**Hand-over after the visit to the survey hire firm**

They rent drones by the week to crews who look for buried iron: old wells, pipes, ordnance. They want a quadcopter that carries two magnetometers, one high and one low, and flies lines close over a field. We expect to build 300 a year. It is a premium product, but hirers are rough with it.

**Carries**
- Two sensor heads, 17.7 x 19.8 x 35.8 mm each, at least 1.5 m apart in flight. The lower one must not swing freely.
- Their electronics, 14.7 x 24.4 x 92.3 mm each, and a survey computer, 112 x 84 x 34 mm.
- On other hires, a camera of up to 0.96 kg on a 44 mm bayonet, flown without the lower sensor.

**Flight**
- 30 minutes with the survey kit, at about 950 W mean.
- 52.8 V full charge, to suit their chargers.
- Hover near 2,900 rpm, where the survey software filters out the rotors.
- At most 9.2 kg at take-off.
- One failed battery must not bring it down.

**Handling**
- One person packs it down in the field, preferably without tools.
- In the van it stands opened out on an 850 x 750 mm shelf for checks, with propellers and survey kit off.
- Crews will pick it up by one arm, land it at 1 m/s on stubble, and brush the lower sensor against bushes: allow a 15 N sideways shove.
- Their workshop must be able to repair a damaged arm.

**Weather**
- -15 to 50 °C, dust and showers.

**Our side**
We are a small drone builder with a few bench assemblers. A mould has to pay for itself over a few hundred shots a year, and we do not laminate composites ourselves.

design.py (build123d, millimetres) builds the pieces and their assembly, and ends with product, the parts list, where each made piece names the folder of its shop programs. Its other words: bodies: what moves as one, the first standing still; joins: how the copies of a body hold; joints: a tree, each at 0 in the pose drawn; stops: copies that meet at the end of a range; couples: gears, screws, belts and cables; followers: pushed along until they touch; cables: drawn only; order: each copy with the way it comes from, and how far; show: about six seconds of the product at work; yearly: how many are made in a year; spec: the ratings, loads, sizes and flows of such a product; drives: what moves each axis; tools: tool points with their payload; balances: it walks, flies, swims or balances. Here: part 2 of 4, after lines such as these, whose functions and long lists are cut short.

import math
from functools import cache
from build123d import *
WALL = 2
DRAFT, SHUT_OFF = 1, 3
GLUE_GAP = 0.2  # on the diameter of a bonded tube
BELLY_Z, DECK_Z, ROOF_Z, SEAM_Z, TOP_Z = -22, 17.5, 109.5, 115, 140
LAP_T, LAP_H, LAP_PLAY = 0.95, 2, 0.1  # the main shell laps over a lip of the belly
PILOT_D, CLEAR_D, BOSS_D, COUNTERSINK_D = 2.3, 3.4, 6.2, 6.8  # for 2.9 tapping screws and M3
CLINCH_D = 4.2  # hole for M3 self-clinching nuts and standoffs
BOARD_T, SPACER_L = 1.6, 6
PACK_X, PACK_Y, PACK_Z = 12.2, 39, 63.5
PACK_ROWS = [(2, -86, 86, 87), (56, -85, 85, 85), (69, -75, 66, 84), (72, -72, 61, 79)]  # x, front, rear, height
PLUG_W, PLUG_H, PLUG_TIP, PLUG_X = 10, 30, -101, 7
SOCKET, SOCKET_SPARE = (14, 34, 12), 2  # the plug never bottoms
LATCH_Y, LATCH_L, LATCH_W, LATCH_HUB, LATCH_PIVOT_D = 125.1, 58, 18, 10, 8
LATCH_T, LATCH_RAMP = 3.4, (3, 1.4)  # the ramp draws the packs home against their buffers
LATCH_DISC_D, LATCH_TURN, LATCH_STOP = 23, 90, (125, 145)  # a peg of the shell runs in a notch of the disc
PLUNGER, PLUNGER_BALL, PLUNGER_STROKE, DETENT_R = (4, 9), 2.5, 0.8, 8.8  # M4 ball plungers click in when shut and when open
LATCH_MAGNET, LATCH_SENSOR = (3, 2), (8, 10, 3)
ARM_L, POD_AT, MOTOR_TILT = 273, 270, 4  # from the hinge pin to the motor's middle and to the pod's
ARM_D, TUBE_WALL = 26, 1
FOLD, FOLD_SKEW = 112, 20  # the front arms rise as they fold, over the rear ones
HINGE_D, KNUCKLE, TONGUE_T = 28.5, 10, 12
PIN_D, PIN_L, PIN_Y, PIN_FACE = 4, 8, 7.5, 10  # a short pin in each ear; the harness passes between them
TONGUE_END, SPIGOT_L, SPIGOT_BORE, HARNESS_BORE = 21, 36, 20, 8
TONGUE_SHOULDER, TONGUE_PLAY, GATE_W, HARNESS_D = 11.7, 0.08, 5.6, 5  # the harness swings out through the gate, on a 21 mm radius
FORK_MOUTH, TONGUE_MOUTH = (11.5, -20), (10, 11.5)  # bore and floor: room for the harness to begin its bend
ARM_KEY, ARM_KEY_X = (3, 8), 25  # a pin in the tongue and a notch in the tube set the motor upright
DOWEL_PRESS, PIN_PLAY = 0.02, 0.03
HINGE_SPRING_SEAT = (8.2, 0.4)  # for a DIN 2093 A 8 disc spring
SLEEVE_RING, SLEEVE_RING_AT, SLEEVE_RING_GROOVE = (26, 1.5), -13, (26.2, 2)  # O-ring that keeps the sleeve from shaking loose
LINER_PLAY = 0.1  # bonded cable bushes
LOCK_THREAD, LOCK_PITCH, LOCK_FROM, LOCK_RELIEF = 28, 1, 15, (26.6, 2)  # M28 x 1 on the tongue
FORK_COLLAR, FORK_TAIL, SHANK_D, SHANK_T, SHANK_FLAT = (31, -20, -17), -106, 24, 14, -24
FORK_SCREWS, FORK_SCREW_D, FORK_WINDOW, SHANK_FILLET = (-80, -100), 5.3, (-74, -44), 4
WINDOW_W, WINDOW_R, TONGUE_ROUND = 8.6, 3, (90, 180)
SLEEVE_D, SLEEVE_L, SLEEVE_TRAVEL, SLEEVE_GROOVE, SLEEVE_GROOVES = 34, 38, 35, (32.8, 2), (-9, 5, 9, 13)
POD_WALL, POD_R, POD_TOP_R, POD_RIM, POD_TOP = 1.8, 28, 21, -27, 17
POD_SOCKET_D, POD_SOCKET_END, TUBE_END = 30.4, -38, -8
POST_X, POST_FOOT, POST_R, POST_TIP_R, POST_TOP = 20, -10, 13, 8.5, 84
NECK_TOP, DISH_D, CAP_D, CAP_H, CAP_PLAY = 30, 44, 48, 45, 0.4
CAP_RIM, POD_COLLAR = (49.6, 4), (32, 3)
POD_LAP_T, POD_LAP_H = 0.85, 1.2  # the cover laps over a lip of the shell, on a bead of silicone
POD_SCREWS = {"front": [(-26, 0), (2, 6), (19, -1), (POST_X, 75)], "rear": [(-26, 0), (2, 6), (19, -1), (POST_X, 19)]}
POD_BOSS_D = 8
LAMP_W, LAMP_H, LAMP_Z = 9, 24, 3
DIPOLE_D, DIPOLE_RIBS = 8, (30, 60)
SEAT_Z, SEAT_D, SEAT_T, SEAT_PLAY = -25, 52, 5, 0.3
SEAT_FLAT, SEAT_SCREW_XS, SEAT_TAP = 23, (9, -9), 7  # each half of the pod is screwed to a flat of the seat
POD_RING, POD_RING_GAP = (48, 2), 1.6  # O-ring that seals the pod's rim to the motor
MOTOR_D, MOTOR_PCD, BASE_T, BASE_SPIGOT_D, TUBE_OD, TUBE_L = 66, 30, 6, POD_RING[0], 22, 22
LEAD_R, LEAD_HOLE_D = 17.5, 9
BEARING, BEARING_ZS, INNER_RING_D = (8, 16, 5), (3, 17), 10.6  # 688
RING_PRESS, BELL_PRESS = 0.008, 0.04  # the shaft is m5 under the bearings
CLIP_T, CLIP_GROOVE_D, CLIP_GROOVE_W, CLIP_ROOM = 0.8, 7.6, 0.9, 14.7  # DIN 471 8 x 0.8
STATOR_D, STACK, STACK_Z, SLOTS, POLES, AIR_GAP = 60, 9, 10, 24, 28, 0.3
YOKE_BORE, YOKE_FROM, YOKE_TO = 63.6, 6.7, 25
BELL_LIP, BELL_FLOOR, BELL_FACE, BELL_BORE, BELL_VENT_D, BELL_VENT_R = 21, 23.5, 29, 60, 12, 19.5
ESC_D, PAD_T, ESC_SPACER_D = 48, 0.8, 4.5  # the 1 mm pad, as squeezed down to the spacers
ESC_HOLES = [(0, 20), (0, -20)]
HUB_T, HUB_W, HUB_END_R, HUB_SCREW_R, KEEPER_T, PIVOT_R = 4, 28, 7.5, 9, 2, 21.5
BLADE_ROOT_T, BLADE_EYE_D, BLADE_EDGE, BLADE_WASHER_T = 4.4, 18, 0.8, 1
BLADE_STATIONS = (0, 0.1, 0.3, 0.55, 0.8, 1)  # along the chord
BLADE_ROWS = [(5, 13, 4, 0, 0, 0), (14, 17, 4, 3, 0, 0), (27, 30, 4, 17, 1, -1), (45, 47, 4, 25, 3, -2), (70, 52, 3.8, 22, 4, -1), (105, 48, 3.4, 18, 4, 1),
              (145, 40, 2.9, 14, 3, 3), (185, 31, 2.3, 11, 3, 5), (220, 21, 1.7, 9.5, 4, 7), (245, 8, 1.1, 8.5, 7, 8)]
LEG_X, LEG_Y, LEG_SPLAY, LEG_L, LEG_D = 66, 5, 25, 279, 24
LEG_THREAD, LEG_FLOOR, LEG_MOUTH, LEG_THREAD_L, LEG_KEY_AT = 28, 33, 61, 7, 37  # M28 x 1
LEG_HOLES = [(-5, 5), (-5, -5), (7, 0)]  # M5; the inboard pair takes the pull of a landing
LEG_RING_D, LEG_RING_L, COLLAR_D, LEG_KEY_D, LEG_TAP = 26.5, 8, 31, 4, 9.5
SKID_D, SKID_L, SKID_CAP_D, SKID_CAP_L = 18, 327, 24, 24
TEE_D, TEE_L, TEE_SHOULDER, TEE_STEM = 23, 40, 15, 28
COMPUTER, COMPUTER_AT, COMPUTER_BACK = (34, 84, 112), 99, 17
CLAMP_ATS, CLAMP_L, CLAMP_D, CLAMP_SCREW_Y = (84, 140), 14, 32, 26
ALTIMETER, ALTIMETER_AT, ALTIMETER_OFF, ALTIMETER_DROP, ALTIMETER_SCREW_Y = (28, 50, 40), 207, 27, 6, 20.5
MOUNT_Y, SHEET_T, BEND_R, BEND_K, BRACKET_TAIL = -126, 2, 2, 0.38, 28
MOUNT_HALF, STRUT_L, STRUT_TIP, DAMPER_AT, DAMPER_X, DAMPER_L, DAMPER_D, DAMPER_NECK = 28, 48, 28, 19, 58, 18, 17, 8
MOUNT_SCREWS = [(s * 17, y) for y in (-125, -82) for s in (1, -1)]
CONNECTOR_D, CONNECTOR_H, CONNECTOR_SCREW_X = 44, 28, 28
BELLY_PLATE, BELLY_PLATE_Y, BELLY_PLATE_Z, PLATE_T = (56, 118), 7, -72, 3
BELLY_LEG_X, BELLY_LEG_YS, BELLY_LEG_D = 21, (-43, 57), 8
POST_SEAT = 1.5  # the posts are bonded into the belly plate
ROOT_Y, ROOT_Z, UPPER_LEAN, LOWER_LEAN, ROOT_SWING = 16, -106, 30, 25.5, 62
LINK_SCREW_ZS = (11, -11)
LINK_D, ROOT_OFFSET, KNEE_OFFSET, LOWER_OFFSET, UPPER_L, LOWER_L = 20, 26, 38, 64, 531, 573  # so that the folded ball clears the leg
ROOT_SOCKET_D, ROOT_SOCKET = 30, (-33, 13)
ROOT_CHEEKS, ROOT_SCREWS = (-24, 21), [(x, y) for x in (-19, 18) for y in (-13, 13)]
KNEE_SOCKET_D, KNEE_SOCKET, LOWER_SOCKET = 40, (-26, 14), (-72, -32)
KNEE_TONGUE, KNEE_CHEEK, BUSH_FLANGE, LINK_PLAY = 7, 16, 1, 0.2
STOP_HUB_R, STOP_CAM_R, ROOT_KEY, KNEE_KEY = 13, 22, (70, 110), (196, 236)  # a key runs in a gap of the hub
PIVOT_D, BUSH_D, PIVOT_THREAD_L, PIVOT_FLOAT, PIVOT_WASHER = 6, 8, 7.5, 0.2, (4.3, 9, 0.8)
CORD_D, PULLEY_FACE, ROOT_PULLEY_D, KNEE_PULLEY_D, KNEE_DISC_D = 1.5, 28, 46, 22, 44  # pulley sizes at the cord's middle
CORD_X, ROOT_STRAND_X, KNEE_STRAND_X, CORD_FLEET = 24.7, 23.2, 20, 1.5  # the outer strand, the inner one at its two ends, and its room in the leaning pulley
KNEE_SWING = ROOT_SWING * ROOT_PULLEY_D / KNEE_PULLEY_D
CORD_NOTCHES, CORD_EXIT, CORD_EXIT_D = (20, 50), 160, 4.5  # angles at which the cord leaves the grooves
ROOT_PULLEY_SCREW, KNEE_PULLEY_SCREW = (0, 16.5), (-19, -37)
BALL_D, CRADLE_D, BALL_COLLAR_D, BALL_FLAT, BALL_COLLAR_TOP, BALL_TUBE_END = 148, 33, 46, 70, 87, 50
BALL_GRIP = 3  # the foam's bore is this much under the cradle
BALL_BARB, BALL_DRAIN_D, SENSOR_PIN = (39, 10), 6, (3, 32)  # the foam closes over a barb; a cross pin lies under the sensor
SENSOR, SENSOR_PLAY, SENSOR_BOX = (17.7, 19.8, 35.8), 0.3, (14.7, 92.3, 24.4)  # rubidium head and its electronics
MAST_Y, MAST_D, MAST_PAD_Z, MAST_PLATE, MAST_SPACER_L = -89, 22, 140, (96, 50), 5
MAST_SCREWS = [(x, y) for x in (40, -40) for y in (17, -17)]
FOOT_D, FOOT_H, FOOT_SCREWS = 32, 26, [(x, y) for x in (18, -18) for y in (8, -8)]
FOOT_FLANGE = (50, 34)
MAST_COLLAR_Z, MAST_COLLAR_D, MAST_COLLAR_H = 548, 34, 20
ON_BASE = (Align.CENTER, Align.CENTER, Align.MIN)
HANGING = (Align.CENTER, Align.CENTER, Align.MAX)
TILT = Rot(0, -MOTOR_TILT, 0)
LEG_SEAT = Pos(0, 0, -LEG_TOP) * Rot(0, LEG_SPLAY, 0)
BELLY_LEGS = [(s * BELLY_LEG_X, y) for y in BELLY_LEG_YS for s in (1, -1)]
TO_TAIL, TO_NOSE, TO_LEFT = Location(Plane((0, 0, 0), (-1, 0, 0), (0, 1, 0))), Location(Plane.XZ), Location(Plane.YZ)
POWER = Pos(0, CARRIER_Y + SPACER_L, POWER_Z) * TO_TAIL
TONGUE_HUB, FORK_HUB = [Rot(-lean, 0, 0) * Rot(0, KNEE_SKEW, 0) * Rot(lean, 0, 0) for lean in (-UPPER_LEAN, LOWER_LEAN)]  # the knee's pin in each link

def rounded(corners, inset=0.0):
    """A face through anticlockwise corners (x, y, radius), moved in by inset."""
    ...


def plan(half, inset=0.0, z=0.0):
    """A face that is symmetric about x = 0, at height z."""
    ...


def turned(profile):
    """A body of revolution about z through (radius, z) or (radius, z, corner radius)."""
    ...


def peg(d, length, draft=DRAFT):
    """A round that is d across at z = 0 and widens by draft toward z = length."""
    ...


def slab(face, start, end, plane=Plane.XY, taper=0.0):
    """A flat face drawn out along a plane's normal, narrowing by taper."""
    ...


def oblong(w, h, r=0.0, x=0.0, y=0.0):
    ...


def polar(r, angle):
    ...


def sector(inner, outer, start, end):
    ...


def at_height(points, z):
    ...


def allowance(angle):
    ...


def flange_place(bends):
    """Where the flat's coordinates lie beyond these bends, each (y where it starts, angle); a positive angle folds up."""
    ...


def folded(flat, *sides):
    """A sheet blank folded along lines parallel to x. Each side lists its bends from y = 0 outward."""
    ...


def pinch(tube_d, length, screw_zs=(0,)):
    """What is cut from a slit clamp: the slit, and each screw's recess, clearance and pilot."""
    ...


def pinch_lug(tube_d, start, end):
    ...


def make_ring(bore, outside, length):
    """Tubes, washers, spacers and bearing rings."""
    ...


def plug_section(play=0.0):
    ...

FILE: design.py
def make_battery_manager():
    board_y = PACK_ROWS[0][1] + 6
    with BuildPart() as unit:
        add(slab(oblong(48, 70, 2, WALL + 24), -board_y - 6, -board_y, Plane.XZ))
        add(slab(Pos(PLUG_X, 0) * plug_section(), -board_y, -PLUG_TIP, Plane.XZ))
        chamfer(unit.edges().group_by(Axis.Y)[0], 0.6)
    return unit.part


def make_battery_socket():
    floor = PACK_Y + PLUG_TIP - POWER.position.Y - BOARD_T - SOCKET_SPARE
    with BuildPart() as socket:
        extrude(oblong(*SOCKET[:2], 1), SOCKET[2])
        add(slab(plug_section(0.3), floor, SOCKET[2]).mirror(Plane.YZ), mode=Mode.SUBTRACT)
    return socket.part


PLUNGERS, MAGNET_AT = [(DETENT_R, 0), (-DETENT_R, 0)], (0, -9.3)


def make_battery_latch(drilled=True):
    lever, (run, rise) = oblong(LATCH_L, LATCH_W, 8), LATCH_RAMP
    with BuildPart() as latch:
        extrude(Pos(0, 0, rise) * lever, LATCH_T - rise, taper=2)
        add(slab(lever, rise, 0, taper=math.degrees(math.atan2(run, rise))))
        Cylinder(LATCH_DISC_D / 2 + 0.3, LATCH_T, align=ON_BASE)
        add(Pos(0, 0, rise) * peg(15, LATCH_HUB - rise, -DRAFT))
        add([Pos(x, y, rise) * peg(2 * PLUNGER[0], PLUNGER[1] - 1 - rise, -DRAFT) for x, y in PLUNGERS])
        for side in (1, -1):
            add(slab(oblong(15, 3, 1.2, side * 19), 2, 14, taper=1.5))
        add(peg(LATCH_PIVOT_D + 0.2, LATCH_HUB, 0.5), mode=Mode.SUBTRACT)
        extrude(sector(7.7, LATCH_DISC_D / 2 + 0.5, LATCH_STOP[0] - LATCH_TURN, LATCH_STOP[1]), LATCH_T, mode=Mode.SUBTRACT)
        with Locations((*MAGNET_AT, LATCH_T)):
            Hole(LATCH_MAGNET[0] / 2 + 0.1, LATCH_MAGNET[1])
        with Locations(PLUNGERS):
            add(peg(PLUNGER[0], LATCH_HUB, 0) if drilled else peg(PLUNGER[0] - 1, LATCH_HUB, 0.5), mode=Mode.SUBTRACT)
    return latch.part


def make_plunger_body():
    d, length = PLUNGER
    with BuildPart() as body:
        Cylinder(d / 2, length, align=ON_BASE)
        chamfer(body.edges().filter_by(GeomType.CIRCLE), 0.3)
        Cylinder(PLUNGER_BALL / 2 + 0.05, 0.6 * length, align=ON_BASE, mode=Mode.SUBTRACT)
        add(slab(oblong(d, 0.6), length - 0.7, length), mode=Mode.SUBTRACT)
    return body.part


def make_plunger_ball():
    with BuildPart() as ball:
        with Locations((0, 0, PLUNGER_BALL / 2 - PLUNGER_STROKE)):
            Sphere(PLUNGER_BALL / 2)
    return ball.part


# ---------------------------------------------------------------- rotor arms


def fork_profile():
    collar_d, collar_from, collar_to = FORK_COLLAR
    r, shank = HINGE_D / 2, SHANK_D / 2
    return [(shank - 0.5, FORK_TAIL), (shank, FORK_TAIL + 0.5), (shank, collar_from), (collar_d / 2, collar_from), (collar_d / 2, collar_to),
            (r, collar_to), (r, KNUCKLE - 0.5), (r - 0.5, KNUCKLE)]


def shank_flat(side):
    """What is milled off one side of a fork's shank, seen along y."""
    return oblong(100, 20, SHANK_FILLET, SHANK_FLAT - 50, side * (SHANK_T / 2 + 10))


def fork_window():
    return oblong(FORK_WINDOW[1] - FORK_WINDOW[0], WINDOW_W, WINDOW_R, sum(FORK_WINDOW) / 2)


def make_fork(skew=0):
    """x runs out along the arm from the pin, which stands to the side that the arm folds to."""
    groove_d, groove_w = SLEEVE_RING_GROOVE
    with BuildPart() as fork:
        add(TO_LEFT * turned([(0, FORK_TAIL), *fork_profile(), (0, KNUCKLE)]))
        add([slab(face, -SHANK_D, SHANK_D, Plane.XZ) for face in (shank_flat(1), shank_flat(-1), fork_window())], mode=Mode.SUBTRACT)
        add(TO_LEFT * peg(HARNESS_BORE, FORK_WINDOW[1] - 5, 0), mode=Mode.SUBTRACT)
        add(TO_LEFT * peg(*FORK_MOUTH, 0), mode=Mode.SUBTRACT)
        add(Pos(SLEEVE_RING_AT - groove_w / 2, 0) * TO_LEFT * make_ring(groove_d, 2 * HINGE_D, groove_w), mode=Mode.SUBTRACT)
        with Locations([(x, 0) for x in FORK_SCREWS]):
            Hole(FORK_SCREW_D / 2)
        with Locations(Rot(skew, 0, 0)):
            Box(2 * KNUCKLE, 40, TONGUE_T, mode=Mode.SUBTRACT)
            with Locations([Rot(0, turn, 0) * Pos(0, PIN_Y, PIN_FACE + 5) for turn in (0, 180)]):
                CounterBoreHole((PIN_D - DOWEL_PRESS) / 2, PIN_D / 2 + 1, 5)
    return fork.part


def make_left_fork():
    return make_fork(FOLD_SKEW)


def make_right_fork():
    return make_fork(-FOLD_SKEW)


def tongue_profile():
    r, spigot, end = HINGE_D / 2, (ARM_D - GLUE_GAP) / 2 - TUBE_WALL, TONGUE_END + SPIGOT_L
    thread = LOCK_THREAD / 2
    return [(r, -KNUCKLE), (r, LOCK_FROM - 1), (thread, LOCK_FROM - 1), (thread, TONGUE_END - 0.7), (thread - 0.7, TONGUE_END), (spigot, TONGUE_END), (spigot, end - 0.7), (spigot - 0.7, end)]


def tongue_corner():
    """The corner that is rounded off about the pin."""
    return Pos(0, PIN_Y) * sector(KNUCKLE, KNUCKLE + 14, *TONGUE_ROUND)


FORK_BUSH, TONGUE_BUSH = (6.6, HARNESS_BORE - LINER_PLAY, FORK_MOUTH[1] - FORK_WINDOW[1]), (8.8, TONGUE_MOUTH[0] - LINER_PLAY, 9)
MOUTH_BUSH = (10.4, FORK_MOUTH[0] - LINER_PLAY, 9.5)


def make_tongue():
    with BuildPart() as tongue:
        add(TO_LEFT * turned([(HARNESS_BORE / 2, -KNUCKLE), *tongue_profile(), (SPIGOT_BORE / 2, TONGUE_END + SPIGOT_L), (SPIGOT_BORE / 2, TONGUE_END), (HARNESS_BORE / 2, TONGUE_END)]))
        add(Pos(TONGUE_END, 0) * TO_LEFT * peg(TONGUE_MOUTH[0], TONGUE_MOUTH[1] - TONGUE_END, 0), mode=Mode.SUBTRACT)
        add([slab(oblong(2 * TONGUE_SHOULDER, 2 * HINGE_D), s * (TONGUE_T - TONGUE_PLAY) / 2, s * HINGE_D) for s in (1, -1)], mode=Mode.SUBTRACT)
        add(slab(tongue_corner(), -TONGUE_T, TONGUE_T), mode=Mode.SUBTRACT)
        add(slab(oblong(2 * TONGUE_SHOULDER, GATE_W), 0, -HINGE_D, Plane.XZ), mode=Mode.SUBTRACT)
        add(Pos(LOCK_FROM - LOCK_RELIEF[1], 0) * TO_LEFT * make_ring(LOCK_RELIEF[0], 2 * HINGE_D, LOCK_RELIEF[1]), mode=Mode.SUBTRACT)
        with Locations((0, PIN_Y, (TONGUE_T - TONGUE_PLAY) / 2)):
            CounterBoreHole((PIN_D + PIN_PLAY) / 2, HINGE_SPRING_SEAT[0] / 2, HINGE_SPRING_SEAT[1])
        with Locations((ARM_KEY_X, 0, ARM_D / 2)):
            Hole((ARM_KEY[0] - DOWEL_PRESS) / 2, ARM_KEY[1])
    return tongue.part


def sleeve_bore():
    """From the mouth, which slides over the hinge and tightens against the fork's collar, to the thread."""
    mouth, fit, thread = TONGUE_END - SLEEVE_L, HINGE_D / 2 + 0.05, LOCK_THREAD / 2
    return [(fit + 0.6, mouth), (fit, mouth + 1), (fit, LOCK_FROM - 1), (thread, LOCK_FROM - 1), (thread, TONGUE_END)]


def sleeve_profile():
    mouth, r = TONGUE_END - SLEEVE_L, SLEEVE_D / 2
    return [(r - 0.5, mouth), (r, mouth + 0.5), (r, TONGUE_END - 3), (r - 1.5, TONGUE_END)]


def make_lock_sleeve():
    with BuildPart() as sleeve:
        add(turned(sleeve_profile() + sleeve_bore()[::-1]))
        with Locations([(0, 0, z) for z in SLEEVE_GROOVES]):  # finger grip
            add(make_ring(SLEEVE_GROOVE[0], SLEEVE_D + 2, SLEEVE_GROOVE[1]), mode=Mode.SUBTRACT)
    return sleeve.part


def make_arm_tube(roll=0):
    with BuildPart() as tube:
        add(Pos(TONGUE_END, 0) * TO_LEFT * make_ring(ARM_D - 2 * TUBE_WALL, ARM_D, POD_AT + TUBE_END - TONGUE_END))
        with Locations(Pos(POD_AT + POD_SCREWS["front"][0][0], 0) * TO_NOSE):  # the pod's boss keys it
            Hole(POD_BOSS_D / 2 + 0.25)
        with Locations(Pos(TONGUE_END, 0) * Rot(roll, 0, 0)):
            Box(2 * (ARM_KEY_X + ARM_KEY[0] - TONGUE_END), ARM_KEY[0] + 0.1, 2 * ARM_D, mode=Mode.SUBTRACT)
    return tube.part


@cache
def pod_body(end, wall=0):
    """A whole pod with its antenna post (front) or neck (rear); with a wall, the room inside."""
    r, seam = POST_R - wall, Rot(0, 0, 180)
    foot = [(0, POST_FOOT - r), (r, POST_FOOT - r + 1, r - 3)]
    if end == "front":
        post = [(POST_TIP_R - wall, POST_TOP - 0.7 - wall, 3.5 - wall), (0, POST_TOP - wall)]
    elif wall:
        post = [(r, NECK_TOP + 1), (0, NECK_TOP + 2)]
    else:
        post = [(r, NECK_TOP - 0.15), (0, NECK_TOP + 0.8)]
    rim = [(0, POD_RIM - 2), (POD_R - wall, POD_RIM - 1)] if wall else [(0, POD_RIM), (POD_R, POD_RIM)]
    with BuildPart() as body:
        add(TILT * seam * turned([*rim, (POD_R - wall, POD_RIM + 11, 10), (POD_TOP_R - wall, POD_TOP - 1.5 - wall, 8 - wall), (0, POD_TOP - wall)]))
        add(Pos(POST_X, 0) * seam * turned(foot + post))
        bore = POD_SOCKET_D + (ARM_D + 0.1 - POD_SOCKET_D) * wall / POD_WALL
        add(Pos(TUBE_END, 0) * Rot(0, 90, 0) * peg(bore, POD_SOCKET_END - TUBE_END, 0))
        if not wall:
            add(Pos(POD_SOCKET_END, 0) * Rot(0, 90, 0) * peg(*POD_COLLAR, 0))
    return body.part


def pod_pull(side):
    """The parting plane of the half on that side of y = 0, looking into the half."""
    return Plane((0, 0, 0), (1, 0, 0), (0, side, 0))


def seat_screws(side):
    """Where the heads of one half's two seat screws bear."""
    return [TILT * Pos(x, side * (SEAT_FLAT + WALL), SEAT_Z + SEAT_T / 2) * Location(pod_pull(side)) for x in SEAT_SCREW_XS]


def pod_wells(end, side):
    """The bosses are cored from outside: for the screws' heads, or beyond their tips."""
    return [Pos(x, side * (2 if side > 0 else 9), z) * Location(pod_pull(side)) * peg(5.2, 30) for x, z in POD_SCREWS[end]] + [place * peg(6.2, 6) for place in seat_screws(side)]


def pod_lap(end, play=0.0):
    """The lip along the shell's seam; with play, the cover's rebate for it."""
    outer, inner = [Solid.extrude((pod_body(end, wall) & Plane.XZ * oblong(300, 300)).faces()[0], (0, POD_LAP_H + play, 0)) for wall in (POD_WALL - POD_LAP_T - play, POD_WALL + 3 * play)]
    ends = [TILT * slab(oblong(100, 100), SEAT_Z + SEAT_T + 2.5 - play, 2 * POD_RIM), slab(oblong(10, LAMP_H + 1, 0, 0, LAMP_Z), POST_X, POST_X + 2 * POST_R, Plane.YZ)]
    if end == "rear":
        ends.append(slab(oblong(100, 100), NECK_TOP - 1 + play, POST_TOP))
    return (outer - inner - ends).solids()


def lamp_window():
    half_w, half_h = LAMP_W / 2, LAMP_H / 2
    corners = [(0, -half_h - 0.5, 0), (half_w, -half_h, 3), (half_w, half_h, 3), (0, half_h + 0.5, 0), (-half_w, half_h, 3), (-half_w, -half_h, 3)]
    return [(y, z + LAMP_Z, r) for y, z, r in corners]


def lamp_notch():
    return slab(rounded(lamp_window()), POST_X + 7, POST_X + POST_R + 1, Plane.YZ)


def make_pod_half(end, side):
    inside, pull = pod_body(end, POD_WALL / 2), pod_pull(side)
    rib = lambda w, h, x, z: Pos(x, 0, z) * slab(oblong(w, h), 0, POD_R, pull, -0.6) & inside
    groove, lip, top = (SEAT_D + SEAT_PLAY) / 2, SEAT_D / 2 - 1.6, SEAT_Z + SEAT_T + SEAT_PLAY
    with BuildPart() as half:
        add(pod_body(end))
        add(pod_body(end, POD_WALL), mode=Mode.SUBTRACT)
        add(TILT * Rot(0, 0, 180) * turned([(lip, POD_RIM), (POD_R - 0.5, POD_RIM), (POD_R - 0.5, top + 1.6), (lip, top + 1.4), (lip, top + 0.2), (groove, top), (groove, SEAT_Z), (lip, SEAT_Z)]))  # holds the seat
        split(bisect_by=pull)
        add(TILT * slab(oblong(SEAT_D, 4, 0, 0, side * (SEAT_FLAT + 2)), SEAT_Z, top) & inside)  # pad on the seat's flat
        add([place * peg(CLEAR_D, -WALL, 0) for place in seat_screws(side)], mode=Mode.SUBTRACT)
        add(rib(1.4, 32, TUBE_END - 5, 1) - Rot(0, 90, 0) * peg(ARM_D + 0.1, POD_SOCKET_END, 0))  # tube saddle
        if end == "front":
            add([rib(2 * POST_R, 1.2, POST_X, z) - Pos(POST_X, 0) * peg(DIPOLE_D, POST_TOP, 0) for z in DIPOLE_RIBS])
        for x, z in POD_SCREWS[end]:
            place = Pos(x, 0, z) * Location(pull)
            add(place * peg(POD_BOSS_D, POD_R) & inside)
            add(place * peg(2.9 if side > 0 else 2.1, 10, -0.5), mode=Mode.SUBTRACT)
        add([*pod_wells(end, side), lamp_notch()], mode=Mode.SUBTRACT)
        if side > 0:
            add(pod_lap(end, LAP_PLAY), mode=Mode.SUBTRACT)
        else:
            add(pod_lap(end))
    return half.part


def make_front_pod_cover():
    return make_pod_half("front", 1)


def make_front_pod_shell():
    return make_pod_half("front", -1)


def make_rear_pod_cover():
    return make_pod_half("rear", 1)


def make_rear_pod_shell():
    return make_pod_half("rear", -1)


def cap_body(wall=0):
    r = CAP_D / 2 - wall
    return turned([(0, 0), (r, 0), (r - 0.03, 2.5), (r - 2.5, CAP_H - wall, 5 - wall), (0, CAP_H - wall)])


CAP_WALL = (CAP_D - DISH_D - CAP_PLAY) / 2


def make_rtk_cap():
    with BuildPart() as cap:
        add(cap_body())
        add(turned([(0, 0), (CAP_RIM[0] / 2, 0), (CAP_RIM[0] / 2 - 0.1, CAP_RIM[1]), (CAP_D / 2 - 1, CAP_RIM[1] + 3), (0, CAP_RIM[1] + 3)]))
        add(cap_body(CAP_WALL), mode=Mode.SUBTRACT)
    return cap.part


def make_rtk_antenna():
    """Its stem lies in the pod's neck and the cap sits on its ground plate, so the pod's cover comes off beneath them."""
    stem = POST_R - POD_WALL - 0.05
    with BuildPart() as antenna:
        add(turned([(0, -6.5), (stem, -6.5), (stem, 0), (DISH_D / 2, 0), (DISH_D / 2, 3), (16, 3), (16, 8), (14, 9), (13, 39, 3), (0, 39)]))
    return antenna.part


def make_dipole():
    r, span = DIPOLE_D / 2, DIPOLE_RIBS[1] - DIPOLE_RIBS[0]
    with BuildPart() as antenna:
        add(turned([(0, -6), (r, -6), (r, 0.8), (r + 1, 0.8), (r + 1, span - 0.8), (r, span - 0.8), (r, span + 8), (0, span + 8)]))
    return antenna.part


def make_arm_lamp():
    with BuildPart() as lamp:
        add(slab(rounded(lamp_window(), 0.05), POST_X + 7, POST_X + POST_R - 0.2, Plane.YZ))
        chamfer(lamp.edges().group_by(Axis.X)[-1], 0.8)
    return lamp.part


# ---------------------------------------------------------------- motors and propellers

MOTOR_SCREWS = [polar(MOTOR_PCD / 2, 45 + 90 * k) for k in range(4)]
BASE_VENTS = [polar(LEAD_R, 90 * k) for k in range(4)]
BELL_VENTS = [polar(BELL_VENT_R, 60 * k) for k in range(6)]
HUB_SCREWS = [(0, HUB_SCREW_R), (0, -HUB_SCREW_R)]
HUB_PIVOTS = [(PIVOT_R, 0), (-PIVOT_R, 0)]


def seat_flat():
    with BuildSketch() as flat:
        Circle(SEAT_D / 2)
        Rectangle(SEAT_D + 2, 2 * SEAT_FLAT, mode=Mode.INTERSECT)
        with Locations((LEAD_R, 0)):
            Circle(LEAD_HOLE_D / 2 + 1.5, mode=Mode.SUBTRACT)
        Circle(5, mode=Mode.SUBTRACT)
    return flat.sketch.face()


def blind_thread(size, pitch, depth):
    """A tapped hole down from z = 0, with the room that the tap needs and the drill's point."""
    core, floor = (size - pitch) / 2, depth + 2 * pitch
    return turned([(0, 0), (size / 2, 0), (size / 2, -depth), (core, -depth), (core, -floor), (0, -floor - 0.4 * core)])


SEAT_HOLES = [Pos(x, s * SEAT_FLAT, SEAT_T / 2) * out for x in SEAT_SCREW_XS for s, out in ((1, TO_TAIL), (-1, TO_NOSE))]


def make_motor_seat():
    with BuildPart() as seat:
        extrude(seat_flat(), SEAT_T)
        with Locations(at_height(MOTOR_SCREWS, SEAT_T)):
            CounterSinkHole(CLEAR_D / 2, COUNTERSINK_D / 2, counter_sink_angle=90)
        with Locations(ESC_HOLES):
            Hole(2.5 / 2)
        with Locations(SEAT_HOLES):
            add(blind_thread(3, 0.5, SEAT_TAP), mode=Mode.SUBTRACT)
    return seat.part


def make_thermal_pad():
    with BuildPart() as pad:
        Cylinder(ESC_D / 2, PAD_T, align=HANGING)
        Box(ESC_D, 2 * SEAT_FLAT - 3, 2 * PAD_T, mode=Mode.INTERSECT)
        with Locations(ESC_HOLES):
            Hole(ESC_SPACER_D / 2 + 0.1)
        extrude(oblong(20, LEAD_HOLE_D + 3, 3, LEAD_R + 4), -PAD_T, mode=Mode.SUBTRACT)
    return pad.part


def base_profile():
    step = SEAT_Z - POD_RIM + POD_RING_GAP
    return [(BASE_SPIGOT_D / 2 - 1.3, 0), (BASE_SPIGOT_D / 2, 1.3), (BASE_SPIGOT_D / 2, step), (POD_R + 0.5, step), (MOTOR_D / 2 - 0.5, BASE_T - 1), (MOTOR_D / 2 - 0.5, BASE_T), (TUBE_OD / 2 + 1, BASE_T),
            (TUBE_OD / 2 + 1, STACK_Z), (TUBE_OD / 2, STACK_Z), (TUBE_OD / 2, TUBE_L - 0.5), (TUBE_OD / 2 - 0.5, TUBE_L)]


def base_bore():
    r = BEARING[1] / 2 + 0.01  # seats for two 688 bearings, with retaining compound
    return [(r + 0.4, TUBE_L), (r, TUBE_L - 0.4), (r, BEARING_ZS[0]), (CLIP_ROOM / 2, BEARING_ZS[0]), (CLIP_ROOM / 2, 0)]


def make_motor_base():
    with BuildPart() as base:
        add(turned(base_profile() + base_bore()))
        with Locations(MOTOR_SCREWS):
            Hole(1.5)
        with Locations(BASE_VENTS):
            Hole(LEAD_HOLE_D / 2)
    return base.part


SPACER_TUBE = (BEARING[1] - 2.1, BEARING[1] - 0.1, BEARING_ZS[1] - BEARING_ZS[0] - BEARING[2])


def make_bearing_spacer():
    return make_ring(*SPACER_TUBE)


def make_stator():
    r = STATOR_D / 2
    with BuildPart() as stator:
        with BuildSketch():
            Circle(r - 11)
            Circle(TUBE_OD / 2 + 0.02, mode=Mode.SUBTRACT)
            with PolarLocations(r - 6, SLOTS):
                Rectangle(11, 2.4)
            with PolarLocations(r - 0.75, SLOTS):
                Rectangle(1.2, 6)
        extrude(amount=STACK)
        with Locations((0, 0, STACK / 2)), PolarLocations(r - 6, SLOTS):  # coils
            Box(8.4, 4.6, STACK + 5)
    return stator.part


def make_magnet_ring():
    face = STATOR_D / 2 + AIR_GAP
    with BuildPart() as ring:
        add(Pos(0, 0, YOKE_FROM) * make_ring(YOKE_BORE, MOTOR_D, YOKE_TO - YOKE_FROM))
        with Locations((0, 0, STACK_Z + STACK / 2)), PolarLocations(face + 0.9, POLES):  # magnets
            Box(1.8, 5.4, STACK + 1)
    return ring.part


def bell_profile():
    spigot = YOKE_BORE / 2 - 0.03
    return [(spigot - 0.4, BELL_LIP), (spigot, BELL_LIP + 0.4), (spigot, YOKE_TO), (MOTOR_D / 2, YOKE_TO), (MOTOR_D / 2, YOKE_TO + 1), (MOTOR_D / 2 - 6, BELL_FACE)]


def bell_bore():
    r = BEARING[0] / 2
    return [(BELL_BORE / 2, BELL_LIP), (BELL_BORE / 2, BELL_FLOOR), (r + 0.5, BELL_FLOOR), (r, BELL_FLOOR + 0.5), (r, BELL_FACE)]


def make_motor_bell():
    with BuildPart() as bell:
        add(turned(bell_profile() + bell_bore()[::-1]))
        with Locations(at_height(BELL_VENTS, BELL_FACE)):  # air and drains
            Hole(BELL_VENT_D / 2)
        with Locations(at_height(HUB_SCREWS, BELL_FACE)):
            Hole(1.5)
    return bell.part


SHAFT_FROM, SHAFT_TO = 0.5, BELL_FACE + 3


def shaft_profile(stock=0):
    """stock: what the lathe leaves on the two seats for grinding."""
    r, collar = BEARING[0] / 2, INNER_RING_D / 2 - 0.2
    rings, bell = r + RING_PRESS / 2 + stock, r + BELL_PRESS / 2 + stock
    return [(r - 0.4, SHAFT_FROM), (rings, SHAFT_FROM + 0.4 + stock), (rings, TUBE_L), (collar, TUBE_L), (collar, BELL_FLOOR), (bell, BELL_FLOOR), (bell, SHAFT_TO - 0.5 - stock), (r - 0.5, SHAFT_TO)]


def make_motor_shaft():
    with BuildPart() as shaft:
        add(turned([(0, SHAFT_FROM), *shaft_profile(), (0, SHAFT_TO)]))
        add(Pos(0, 0, BEARING_ZS[0] - CLIP_GROOVE_W) * make_ring(CLIP_GROOVE_D, INNER_RING_D, CLIP_GROOVE_W), mode=Mode.SUBTRACT)
    return shaft.part


def hub_flat(width):
    """A lozenge with round ends about the two blade pivots."""
    lean = math.degrees(math.asin((width / 2 - HUB_END_R) / PIVOT_R))
    (ax, ay), (bx, by) = polar(width / 2, 90 - lean), polar(HUB_END_R, 90 - lean)
    with BuildSketch() as flat:
        with BuildLine():
            for s in (1, -1):
                ThreePointArc((-s * ax, s * ay), (0, s * width / 2), (s * ax, s * ay))
                Line((s * ax, s * ay), (s * (PIVOT_R + bx), s * by))
                ThreePointArc((s * (PIVOT_R + bx), s * by), (s * (PIVOT_R + HUB_END_R), 0), (s * (PIVOT_R + bx), -s * by))
                Line((s * (PIVOT_R + bx), -s * by), (s * ax, -s * ay))
        make_face()
    return flat.sketch.face()


HUB_BORE, KEEPER_W = BEARING[0] + 0.2, 18


def make_hub_plate():
    with BuildPart() as plate:
        add(slab(hub_flat(HUB_W), 0, HUB_T))
        Hole(HUB_BORE / 2)
        with Locations(HUB_SCREWS):
            Hole(CLEAR_D / 2)
        with Locations(HUB_PIVOTS):
            Hole(1.5)
    return plate.part


def make_hub_keeper():
    with BuildPart() as plate:
        add(slab(hub_flat(KEEPER_W), 0, KEEPER_T))
        Hole(4)
        with Locations(HUB_PIVOTS):
            Hole(CLEAR_D / 2)
    return plate.part


def blade_point(row, hand, along, across):
    """A point of a blade's section: along runs from the leading edge (0) to the trailing (1), across from the back (1) to the face (-1). Thrust is toward -z."""
    x, chord, thickness, angle, sweep, rise = row
    share = min(max(along, 0), 1)
    belly = math.sin(math.pi * share**0.65)
    camber = min(angle / 10, 1) * 0.14 * chord * along * (1 - along)
    y, height = polar((0.5 - along) * chord, angle)
    return Vector(x, -hand * (y - sweep), -(height + rise + camber + across * (BLADE_EDGE + (thickness - BLADE_EDGE) * belly) / 2))


def blade_section(row, hand):
    back, face = ([blade_point(row, hand, s, across) for s in BLADE_STATIONS] for across in (1, -1))
    curves = [Edge.make_spline(points, parameters=list(BLADE_STATIONS)) for points in (back, face)]
    return Face(Wire([curves[0], Edge.make_line(back[-1], face[-1]), curves[1], Edge.make_line(face[0], back[0])]))


def make_blade(hand):
    with BuildPart() as blade:
        loft([blade_section(row, hand) for row in BLADE_ROWS])
        r, half = BLADE_EYE_D / 2, BLADE_ROOT_T / 2
        add(Rot(0, 0, 180) * turned([(0, -half), (r - 0.1, -half), (r, 0), (r - 0.1, half), (0, half)]))
        Hole(3.1)
    return blade.part


def make_ccw_propeller_blade():
    return make_blade(1)


def make_cw_propeller_blade():
    return make_blade(-1)


# ---------------------------------------------------------------- legs


def socket_profile():
    r = LEG_THREAD / 2
    return [(r - 0.7, -LEG_MOUTH), (r, 0.7 - LEG_MOUTH), (r, 0)]


def socket_bore():
    r = LEG_D / 2 + 0.05
    return [(r + 0.4, -LEG_MOUTH), (r, 0.4 - LEG_MOUTH), (r, -LEG_FLOOR)]

def make_leg_socket():
    with BuildPart() as socket:
        add(turned([(0, -LEG_FLOOR), *socket_bore()[::-1], *socket_profile(), (0, 0)]))
        split(bisect_by=Plane(LEG_SEAT), keep=Keep.BOTTOM)
        with Locations([LEG_SEAT * Pos(x, y) for x, y in LEG_HOLES]):
            add(blind_thread(5, 0.8, LEG_TAP), mode=Mode.SUBTRACT)
        with Locations(Pos(0, 0, -LEG_KEY_AT) * TO_NOSE):
            Hole((LEG_KEY_D - DOWEL_PRESS) / 2)
    return socket.part


COLLAR_L = LEG_THREAD_L + LEG_RING_L + 2


def collar_profile():
    return [(COLLAR_D / 2, 0), (COLLAR_D / 2, COLLAR_L - 3), (COLLAR_D / 2 - 1.5, COLLAR_L)]


def collar_bore():
    r, ring, lip = LEG_THREAD / 2, LEG_RING_D / 2 + 0.25, LEG_D / 2 + 0.2
    return [(r + 0.3, 0), (r, 0.3), (r, LEG_THREAD_L), (r + 0.1, LEG_THREAD_L), (r + 0.1, LEG_THREAD_L + 2), (ring, LEG_THREAD_L + 2), (ring, COLLAR_L - 2), (lip, COLLAR_L - 2), (lip, COLLAR_L)]


def make_leg_collar():
    with BuildPart() as collar:
        add(turned(collar_profile() + collar_bore()[::-1]))
    return collar.part


LEG_RING = (LEG_D + GLUE_GAP, LEG_RING_D, LEG_RING_L)


def make_leg_ring():
    return make_ring(*LEG_RING)


def make_leg_tube():
    with BuildPart() as tube:
        add(Pos(0, 0, TEE_SHOULDER - LEG_L) * make_ring(LEG_D - 2 * TUBE_WALL, LEG_D, LEG_L - TEE_SHOULDER - LEG_FLOOR - 1))
        with Locations((0, 0, -LEG_KEY_AT - 2.5)):  # notch for the key pin
            Box(LEG_KEY_D + 0.1, 2 * LEG_D, 10, align=ON_BASE, mode=Mode.SUBTRACT)
    return tube.part


def tee_cores():
    """The two halves of the skid's bore, and the hollow of the stem."""
    return [TO_NOSE * peg(SKID_D + 0.1, s * TEE_L, 0.5) for s in (1, -1)] + [peg(16.5, 2 * TEE_L, 0.5)]


def make_skid_tee():
    stem, top = (LEG_D - GLUE_GAP) / 2 - TUBE_WALL, TEE_SHOULDER + TEE_STEM
    with BuildPart() as tee:
        add(TO_NOSE * Rot(0, 0, -90) * turned([(0, -TEE_L / 2), (TEE_D / 2 - 0.8, -TEE_L / 2), (TEE_D / 2, 6 - TEE_L / 2), (TEE_D / 2, TEE_L / 2 - 6), (TEE_D / 2 - 0.8, TEE_L / 2), (0, TEE_L / 2)]))
        add(turned([(0, 0), (stem - 0.4, 0), (stem - 0.4, TEE_SHOULDER - 3), (LEG_D / 2, TEE_SHOULDER - 1.5), (LEG_D / 2, TEE_SHOULDER), (stem, TEE_SHOULDER), (stem, top - 1), (stem - 0.6, top), (0, top)]))
        for core in tee_cores():
            add(core, mode=Mode.SUBTRACT)
    return tee.part


def make_skid_cap():
    r, depth = SKID_CAP_D / 2, SKID_CAP_L - 4
    with BuildPart() as cap:
        add(turned([(0, 0), (SKID_D / 2 - 0.3, 0), (SKID_D / 2 - 0.2, -depth), (r - 0.5, -depth), (r, 4, 3), (5, 4), (4, 3), (0, 3)]))
    return cap.part


def make_computer_clamp():
    """The pad lies toward -y, the slit toward +y."""
    with BuildPart() as clamp:
        Cylinder(CLAMP_D / 2, CLAMP_L)
        add(slab(oblong(2 * CLAMP_SCREW_Y + 12, 4, 1, 0, 2 - COMPUTER_BACK), -CLAMP_L / 2, CLAMP_L / 2))
        add(pinch_lug(LEG_D, -CLAMP_L / 2, CLAMP_L / 2))
        Hole(LEG_D / 2 + 0.05)
        add(pinch(LEG_D, CLAMP_L), mode=Mode.SUBTRACT)
        with Locations([Pos(s * CLAMP_SCREW_Y, 0) * TO_NOSE for s in (1, -1)]):
            Hole(CLEAR_D / 2)
    return clamp.part


COMPUTER_HOLES = [(s * CLAMP_SCREW_Y, COMPUTER_AT - at) for at in CLAMP_ATS for s in (1, -1)]
COMPUTER_PLUGS = (-28, -14, 0, 14, 28)


def make_computer():
    depth, width, length = COMPUTER
    with BuildPart() as computer:
        add(slab(oblong(width, length, 5), 0, depth, Plane.YZ))
        chamfer(computer.edges().group_by(Axis.X)[-1], 1.5)
        with Locations([(depth / 2, y, length / 2) for y in COMPUTER_PLUGS]):  # locking sockets
            Cylinder(4.5, 5, align=ON_BASE)
        for y, w, h in ((26, 16, 14), (6, 14, 7), (-11, 14, 7)):  # Ethernet and USB
            add(slab(oblong(h, w, 0, depth / 2, y), -length / 2, 10 - length / 2), mode=Mode.SUBTRACT)
        add(Pos(depth - 1.5, -20, -10) * TO_LEFT * make_ring(9, 18, 2), mode=Mode.SUBTRACT)  # voltage selector
        add(slab(oblong(width + 2, length + 2) - oblong(width - 1, length - 1, 4.5), 5, 5.8, Plane.YZ), mode=Mode.SUBTRACT)  # seam of its back
        add(slab(oblong(6, 11, 1, depth / 2, 30), width / 2, width / 2 + 4, Plane.XZ))  # spare power socket
        add([Pos(0, y, z) * TO_LEFT * peg(3, 6, 0) for y, z in COMPUTER_HOLES], mode=Mode.SUBTRACT)
    return computer.part


ALTIMETER_PAD = Rot(-LEG_SPLAY, 0, 0) * Pos(0, -ALTIMETER_OFF, -ALTIMETER_DROP) * TO_NOSE  # upright on the splayed leg


def make_altimeter_clamp():
    with BuildPart() as clamp:
        extrude(oblong(20, 2 * ALTIMETER_OFF, 0, 0, -ALTIMETER_OFF), CLAMP_L / 2, both=True)
        split(bisect_by=Plane(ALTIMETER_PAD), keep=Keep.BOTTOM)
        Cylinder(CLAMP_D / 2, CLAMP_L)
        add(ALTIMETER_PAD * slab(oblong(ALTIMETER[1], 30, 3, 0, 9), -4, 0))
        add(pinch_lug(LEG_D, -CLAMP_L / 2, CLAMP_L / 2))
        Hole(LEG_D / 2 + 0.05)
        add(pinch(LEG_D, CLAMP_L), mode=Mode.SUBTRACT)
        with Locations([ALTIMETER_PAD * Pos(s * ALTIMETER_SCREW_Y, 0) for s in (1, -1)]):
            Hole(CLEAR_D / 2, 5)
    return clamp.part


def make_altimeter():
    depth, width, height = ALTIMETER
    with BuildPart() as unit:
        extrude(oblong(width, height - 8, 4, 0, 4), depth)
        chamfer(unit.edges().group_by(Axis.Z)[-1], 2)
        with Locations([Pos(x, 8 - height / 2, depth / 2) * TO_NOSE for x in (11, -11)]):  # lens hoods, looking down
            add(make_ring(16, 20, 8))
        with GridLocations(2 * ALTIMETER_SCREW_Y, 0, 2, 1):
            Cylinder(1.5, 6, align=ON_BASE, mode=Mode.SUBTRACT)
    return unit.part


# ---------------------------------------------------------------- camera mount

STRUT_FROM = MOUNT_HALF + allowance(45)
TIP_FROM = STRUT_FROM + STRUT_L + allowance(90)
BRACKET_BENDS = [[(s * MOUNT_HALF, -45), (s * (STRUT_FROM + STRUT_L), -90)] for s in (1, -1)]
BRACKET = Pos(0, MOUNT_Y, BELLY_Z - SHEET_T)
DAMPERS = [BRACKET * flange_place(bends) * Pos(x, s * (TIP_FROM + DAMPER_AT)) * Rot(180, 0, 0) for s, bends in zip((1, -1), BRACKET_BENDS) for x in (DAMPER_X, -DAMPER_X)]
TAB_HOLE = 10
TAB_REACH = (flange_place([(1, 45)]) * Pos(0, 1 + allowance(45) + TAB_HOLE)).position - Vector(0, 1)
TAB_ROOT = (DAMPERS[0] * Pos(0, 0, DAMPER_L)).position - TAB_REACH
PLATE_HALF = TAB_ROOT.Y - MOUNT_Y
PLATE_BENDS = [[(s * PLATE_HALF, 45)] for s in (1, -1)]
CAMERA_PLATE = Pos(0, MOUNT_Y, TAB_ROOT.Z)


def bracket_flat():
    inner, outer, knee, tip = DAMPER_X - 9, DAMPER_X + 9, STRUT_FROM + STRUT_L - 5, TIP_FROM + STRUT_TIP
    strut = [(45, STRUT_FROM + 3, 5), (outer, knee, 5), (outer, tip, 7), (inner, tip, 7), (inner, knee, 5), (34, STRUT_FROM + 3, 5), (34, MOUNT_HALF - 6, 2.5)]
    tail = BELLY_LEG_YS[0] - MOUNT_Y + 7
    with BuildSketch() as flat:
        add(plan([*[(x, -y, r) for x, y, r in reversed(strut)], *strut, (BRACKET_TAIL, MOUNT_HALF - 6, 2.5), (BRACKET_TAIL, tail, 6)]))
        for points, d in ((MOUNT_SCREWS, CLEAR_D), (BELLY_LEGS[:2], 4.5)):
            with Locations([(x, y - MOUNT_Y) for x, y in points]):
                Circle(d / 2, mode=Mode.SUBTRACT)
        add(oblong(20, 74, 6, 0, 42), mode=Mode.SUBTRACT)
        with GridLocations(2 * DAMPER_X, 2 * (TIP_FROM + DAMPER_AT), 2, 2):
            Circle(DAMPER_NECK / 2, mode=Mode.SUBTRACT)
    return flat.sketch.face()


def make_camera_bracket():
    with BuildPart() as bracket:
        tail = oblong(2 * BRACKET_TAIL + 2, 200, 0, 0, MOUNT_HALF + 99)
        add(folded(bracket_flat() - tail, *BRACKET_BENDS))
        add(slab((bracket_flat() & tail).face(), 0, SHEET_T))
    return bracket.part


def camera_plate_flat():
    hole = PLATE_HALF + allowance(45) + TAB_HOLE
    tab = [(DAMPER_X + 9, hole + 9, 7), (DAMPER_X - 9, hole + 9, 7), (DAMPER_X - 9, 10, 5), (18, 26.5, 10)]
    with BuildSketch() as flat:
        add(plan([*[(x, -y, r) for x, y, r in reversed(tab)], *tab]))
        Circle(CONNECTOR_D / 2 + 0.3, mode=Mode.SUBTRACT)
        with GridLocations(2 * DAMPER_X, 2 * hole, 2, 2):
            Circle(DAMPER_NECK / 2, mode=Mode.SUBTRACT)
    return flat.sketch.face()


def make_camera_plate():
    with BuildPart() as plate:
        add(folded(camera_plate_flat(), *PLATE_BENDS))
        with GridLocations(2 * CONNECTOR_SCREW_X, 0, 2, 1):
            Hole(CLINCH_D / 2)
    return plate.part


def make_damper():
    """A hollow rubber ball with a neck and a head at each end."""
    neck, r = DAMPER_NECK / 2, DAMPER_D / 2
    outside = [(neck - 0.5, -SHEET_T - 2), (neck + 0.8, -SHEET_T), (neck, -SHEET_T), (neck, 0), (r - 2.5, 0), (r, 5)]
    inside = [(neck - 2, -SHEET_T - 2), (neck - 2, 2), (r - 2, 6)]
    whole = lambda half: half + [(x, DAMPER_L - z) for x, z in reversed(half)]
    with BuildPart() as damper:
        add(turned(whole(outside) + whole(inside)[::-1]))
    return damper.part


def make_camera_connector():
    with BuildPart() as connector:
        r = CONNECTOR_D / 2
        extrude(oblong(2 * CONNECTOR_SCREW_X + 9, 14, 5), -3)
        add(turned([(0, -7), (r, -7, 1), (r, CONNECTOR_H, 4), (0, CONNECTOR_H)]))
        Cylinder(r - 5, 7, align=HANGING, mode=Mode.SUBTRACT)
        with GridLocations(2 * CONNECTOR_SCREW_X, 0, 2, 1):
            Hole(CLEAR_D / 2)
    return connector.part


# ---------------------------------------------------------------- sensor arm

ROOT_TOP = BELLY_PLATE_Z - PLATE_T - ROOT_Z
ROOT_PINCH = Pos(0, ROOT_OFFSET, sum(ROOT_SOCKET) / 2)
KNEE_PINCH = Pos(0, -KNEE_OFFSET, sum(KNEE_SOCKET) / 2) * Rot(0, 0, 180)
LOWER_PINCH = Pos(0, -LOWER_OFFSET, sum(LOWER_SOCKET) / 2) * Rot(0, 0, 180)


def make_belly_plate():
    with BuildPart() as plate:
        extrude(oblong(*BELLY_PLATE, 7, 0, BELLY_PLATE_Y), PLATE_T)
        with Locations(at_height(BELLY_LEGS, PLATE_T)):
            CounterBoreHole(4.5 / 2, (BELLY_LEG_D + GLUE_GAP) / 2, POST_SEAT)
        with Locations([(x, ROOT_Y + y) for x, y in ROOT_SCREWS]):
            Hole(CLEAR_D / 2)
    return plate.part


LONG_LEG = (5, BELLY_LEG_D, BELLY_Z - BELLY_PLATE_Z + POST_SEAT)
SHORT_LEG = (5, BELLY_LEG_D, BELLY_Z - BELLY_PLATE_Z - SHEET_T + POST_SEAT)


def make_long_mount_post():
    return make_ring(*LONG_LEG)


def make_short_mount_post():
    return make_ring(*SHORT_LEG)


def pulley_pilot(y, z, face):
    return Pos(face, y, z) * TO_LEFT * peg(PILOT_D, -8, 0)


def make_root_bracket():
    gap, (right, left) = ROOT_SOCKET_D / 2 + BUSH_FLANGE + LINK_PLAY, ROOT_CHEEKS
    with BuildPart() as bracket:
        add(slab(oblong(40, 8, 0, 0, ROOT_TOP - 4), right, left, Plane.YZ))
        add(slab(rounded([(-20, ROOT_TOP, 0), (-20, -16, 30), (16, -48, 12), (30, -24, 12), (20, ROOT_TOP - 8, 0), (20, ROOT_TOP, 0)]), right, -gap, Plane.YZ))
        add(slab(rounded([(-20, ROOT_TOP, 0), (-14, -14, 12), (14, -14, 12), (20, ROOT_TOP, 0)]), gap, left, Plane.YZ))
        add(slab(sector(STOP_HUB_R + 0.6, ROOT_TOP - 5, *ROOT_KEY), -gap, gap, Plane.YZ))
        with Locations(TO_LEFT):
            Hole(PIVOT_D / 2)
        with Locations(at_height(ROOT_SCREWS, ROOT_TOP)):
            Hole(PILOT_D / 2, 7.4)
        add(pulley_pilot(*ROOT_PULLEY_SCREW, left), mode=Mode.SUBTRACT)
    return bracket.part


def link_fitting(clamp, socket_d, socket, half, gap, hub=Location()):
    """A slit tube socket and a hub for two bushes; the stop key runs in the hub's gap."""
    offset, length = clamp.position.Y, socket[1] - socket[0]
    with BuildPart() as fitting:
        with BuildSketch(Plane(hub * TO_LEFT)):
            Circle(STOP_CAM_R)
            add(oblong(abs(offset), 30, 0, offset / 2, -4))
            add(sector(STOP_HUB_R, STOP_CAM_R + 1, *gap), mode=Mode.SUBTRACT)
            Circle(BUSH_D / 2, mode=Mode.SUBTRACT)
        extrude(amount=half, both=True)
        add(clamp * turned([(0, -length / 2), (socket_d / 2 - 1.5, -length / 2), (socket_d / 2, 1.5 - length / 2), (socket_d / 2, length / 2 - 1.5), (socket_d / 2 - 1.5, length / 2), (0, length / 2)]))
        if socket_d < LINK_D + 20:
            add(clamp * pinch_lug(LINK_D, -length / 2, length / 2))
        with Locations(clamp):
            Hole(LINK_D / 2 + 0.05)
        add(clamp * pinch(LINK_D, length, LINK_SCREW_ZS), mode=Mode.SUBTRACT)
    return fitting.part


def make_root_fitting():
    return link_fitting(ROOT_PINCH, ROOT_SOCKET_D + 1, ROOT_SOCKET, ROOT_SOCKET_D / 2, (ROOT_KEY[0] + UPPER_LEAN, ROOT_KEY[1] + UPPER_LEAN + ROOT_SWING))


def make_knee_tongue():
    bend = UPPER_LEAN + LOWER_LEAN
    return link_fitting(KNEE_PINCH, KNEE_SOCKET_D, KNEE_SOCKET, KNEE_TONGUE, (KNEE_KEY[0] + bend, KNEE_KEY[1] + bend + KNEE_SWING), TONGUE_HUB)


def make_knee_fork():
    gap, (mouth, top) = KNEE_TONGUE + BUSH_FLANGE + LINK_PLAY, LOWER_SOCKET
    r = KNEE_SOCKET_D / 2
    cheek = rounded([(17, 17, 16), (-17, 17, 16), (-17, -12, 8), (-34, top - 3, 8), (-LOWER_OFFSET, top - 3, 0), (-LOWER_OFFSET, mouth - 2, 0), (-2, mouth - 2, 6), (17, -30, 20)])
    with BuildPart() as fork:
        with Locations(FORK_HUB):
            add([slab(cheek, s * gap, s * KNEE_CHEEK, Plane.YZ) for s in (1, -1)])
            add(slab(sector(STOP_HUB_R + 0.6, 90, *KNEE_KEY), -gap, gap, Plane.YZ) & slab(cheek, -gap, gap, Plane.YZ))
        split(bisect_by=Plane.XY.offset(mouth))
        add(Pos(0, -LOWER_OFFSET) * turned([(0, mouth), (r - 1.5, mouth), (r, mouth + 1.5), (r, top - 1.5), (r - 1.5, top), (0, top)]))
        with Locations(LOWER_PINCH):
            Hole(LINK_D / 2 + 0.05)
        add(LOWER_PINCH * pinch(LINK_D, top - mouth, LINK_SCREW_ZS), mode=Mode.SUBTRACT)
        with Locations(FORK_HUB * TO_LEFT):
            Hole(PIVOT_D / 2)
        add(FORK_HUB * pulley_pilot(*KNEE_PULLEY_SCREW, KNEE_CHEEK), mode=Mode.SUBTRACT)
    return fork.part


def pulley_disc(back, inner, cord_d, rim_d):
    floor, rim, half = (cord_d - CORD_D) / 2, rim_d / 2, CORD_D / 2 + 0.25
    bore = PIVOT_D / 2 + 0.1
    return turned([(bore, back), (rim, back), (rim, inner - half), (floor, inner - half), (floor, CORD_X + half), (rim, CORD_X + half), (rim, PULLEY_FACE), (bore, PULLEY_FACE)])


ROOT_DISC_D = ROOT_PULLEY_D + 4


def make_root_pulley():
    with BuildPart() as pulley:
        add(pulley_disc(ROOT_CHEEKS[1], ROOT_STRAND_X, ROOT_PULLEY_D, ROOT_DISC_D))
        with Locations([Rot(0, 0, angle) * Pos((ROOT_PULLEY_D - CORD_D) / 2 + 3, 0, CORD_X) for angle in CORD_NOTCHES]):
            Box(6, CORD_D + 1, PULLEY_FACE, align=ON_BASE, mode=Mode.SUBTRACT)
        with Locations((*ROOT_PULLEY_SCREW, PULLEY_FACE)):
            Hole(3.1 / 2)
    return pulley.part


KNEE_TAIL_T = 6


def make_knee_pulley():
    with BuildPart() as pulley:
        with BuildSketch(Plane.XY.offset(KNEE_CHEEK)):
            SlotCenterPoint(Vector(KNEE_PULLEY_SCREW) * 0.7, KNEE_PULLEY_SCREW, 14)
        extrude(amount=KNEE_TAIL_T)
        add(pulley_disc(KNEE_CHEEK, KNEE_STRAND_X - CORD_FLEET, KNEE_PULLEY_D, KNEE_DISC_D))
        with Locations((*polar(KNEE_PULLEY_D / 2, CORD_EXIT), PULLEY_FACE)):
            Hole(CORD_EXIT_D / 2, PULLEY_FACE - CORD_X)
        with Locations((*KNEE_PULLEY_SCREW, PULLEY_FACE)):
            Hole(3.1 / 2)
    return pulley.part


PIN_SHOULDER = PULLEY_FACE + PIVOT_FLOAT
ROOT_PIN_L, KNEE_PIN_L = PIN_SHOULDER - ROOT_CHEEKS[0], PIN_SHOULDER + KNEE_CHEEK


def pivot_profile(length):
    """A headed pin; its M4 nut's washer is centred on a plain land and seats on the shoulder, so the fork isn't pinched."""
    r, end = PIVOT_D / 2 - 0.02, length + PIVOT_THREAD_L
    return [(5, -3), (5.5, -2.5), (5.5, 0), (r, 0), (r, length - 0.2), (r - 0.2, length), (2, length), (2, length + 0.5),
            (1.5, length + 0.5), (1.5, length + 1.6), (2, length + 1.6), (2, end - 0.5), (1.5, end)]


def make_pivot_pin(length):
    with BuildPart() as pin:
        add(turned([(0, -3), *pivot_profile(length), (0, length + PIVOT_THREAD_L)]))
    return pin.part


def make_root_pin():
    return make_pivot_pin(ROOT_PIN_L)


def make_knee_pin():
    return make_pivot_pin(KNEE_PIN_L)


def make_flanged_bush():
    r = PIVOT_D / 2
    with BuildPart() as bush:
        add(turned([(r, -5), (r + 0.6, -5), (r + 1, -4.5), (r + 1, 0), (r + 3, 0), (r + 3, BUSH_FLANGE), (r, BUSH_FLANGE)]))
    return bush.part


SENSOR_PIN_Z = -(SENSOR[2] + SENSOR_PIN[0]) / 2
CRADLE_END, BALL_THROAT = SENSOR_PIN_Z - 4.6, BALL_FLAT - 9


def make_ball_cradle():
    """The collar on top of the ball runs down inside it and holds the sensor at the centre."""
    r, bore = CRADLE_D / 2, (LINK_D + GLUE_GAP) / 2
    with BuildPart() as cradle:
        add(turned([(6, CRADLE_END), (r, CRADLE_END), (r, -BALL_BARB[1]), (BALL_BARB[0] / 2, 0), (r, 0), (r, BALL_FLAT - 7), (BALL_COLLAR_D / 2, BALL_FLAT), (BALL_COLLAR_D / 2, BALL_FLAT + 2), (bore + 2.5, BALL_COLLAR_TOP),
                    (bore + 0.5, BALL_COLLAR_TOP), (bore, BALL_COLLAR_TOP - 1), (bore, BALL_TUBE_END), (6, BALL_TUBE_END)]))
        add(slab(oblong(SENSOR[0] + SENSOR_PLAY, SENSOR[1] + SENSOR_PLAY), CRADLE_END, SENSOR[2] / 2 + 0.1), mode=Mode.SUBTRACT)
        add(slab(oblong(3, SENSOR[1] + 4), CRADLE_END, SENSOR[2] / 2 + 2), mode=Mode.SUBTRACT)  # water runs past the sensor to the ball's drain
        with Locations(Pos(0, 0, SENSOR_PIN_Z) * TO_LEFT):
            Hole(SENSOR_PIN[0] / 2 + 0.1)
    return cradle.part


def ball_bore():
    r = (CRADLE_D - BALL_GRIP) / 2
    drain = [(0, -BALL_D / 2 - 1), (BALL_DRAIN_D / 2, -BALL_D / 2), (BALL_DRAIN_D / 2 + 0.5, CRADLE_END - 3), (r - 2, CRADLE_END)]
    return turned([*drain, (r, CRADLE_END), (r + 0.3, -BALL_BARB[1]), (BALL_BARB[0] / 2, 0), (r + 0.3, 0), (r, BALL_THROAT), (r + 15, BALL_THROAT + 16), (0, BALL_THROAT + 16)])


def make_ball_half(keep):
    with BuildPart() as half:
        Sphere(BALL_D / 2)
        add(ball_bore(), mode=Mode.SUBTRACT)
        split(bisect_by=Plane.XY, keep=keep)
    return half.part


def make_ball_top():
    return make_ball_half(Keep.TOP)


def make_ball_bottom():
    return make_ball_half(Keep.BOTTOM)


def make_block(size):
    """The sensor head, and the box of its electronics."""
    with BuildPart() as block:
        Box(*size)
        chamfer(block.edges(), 0.6)
    return block.part


# ---------------------------------------------------------------- mast

FOOT_PINCH = Pos(0, 0, FOOT_H - 8)
COLLAR_PINCH = Pos(0, 0, 5) * Rot(0, 0, 110)
COLLAR_FLOOR = MAST_COLLAR_H - 8


def make_mast_plate():
    with BuildPart() as plate:
        extrude(oblong(*MAST_PLATE, 8), PLATE_T)
        with Locations(MAST_SCREWS + FOOT_SCREWS):
            Hole(CLEAR_D / 2)
        Hole(8)  # sensor cable
    return plate.part


def make_mast_foot():
    with BuildPart() as foot:
        extrude(oblong(*FOOT_FLANGE, 14), 8)
        Cylinder(FOOT_D / 2, FOOT_H, align=ON_BASE)
        add(pinch_lug(MAST_D, 0, FOOT_H))
        with Locations((0, 0, FOOT_H)):
            CounterBoreHole(8, MAST_D / 2 + 0.05, FOOT_H - 2)
        add(FOOT_PINCH * pinch(MAST_D, 20), mode=Mode.SUBTRACT)
        with Locations(FOOT_SCREWS):
            Hole(PILOT_D / 2)
    return foot.part
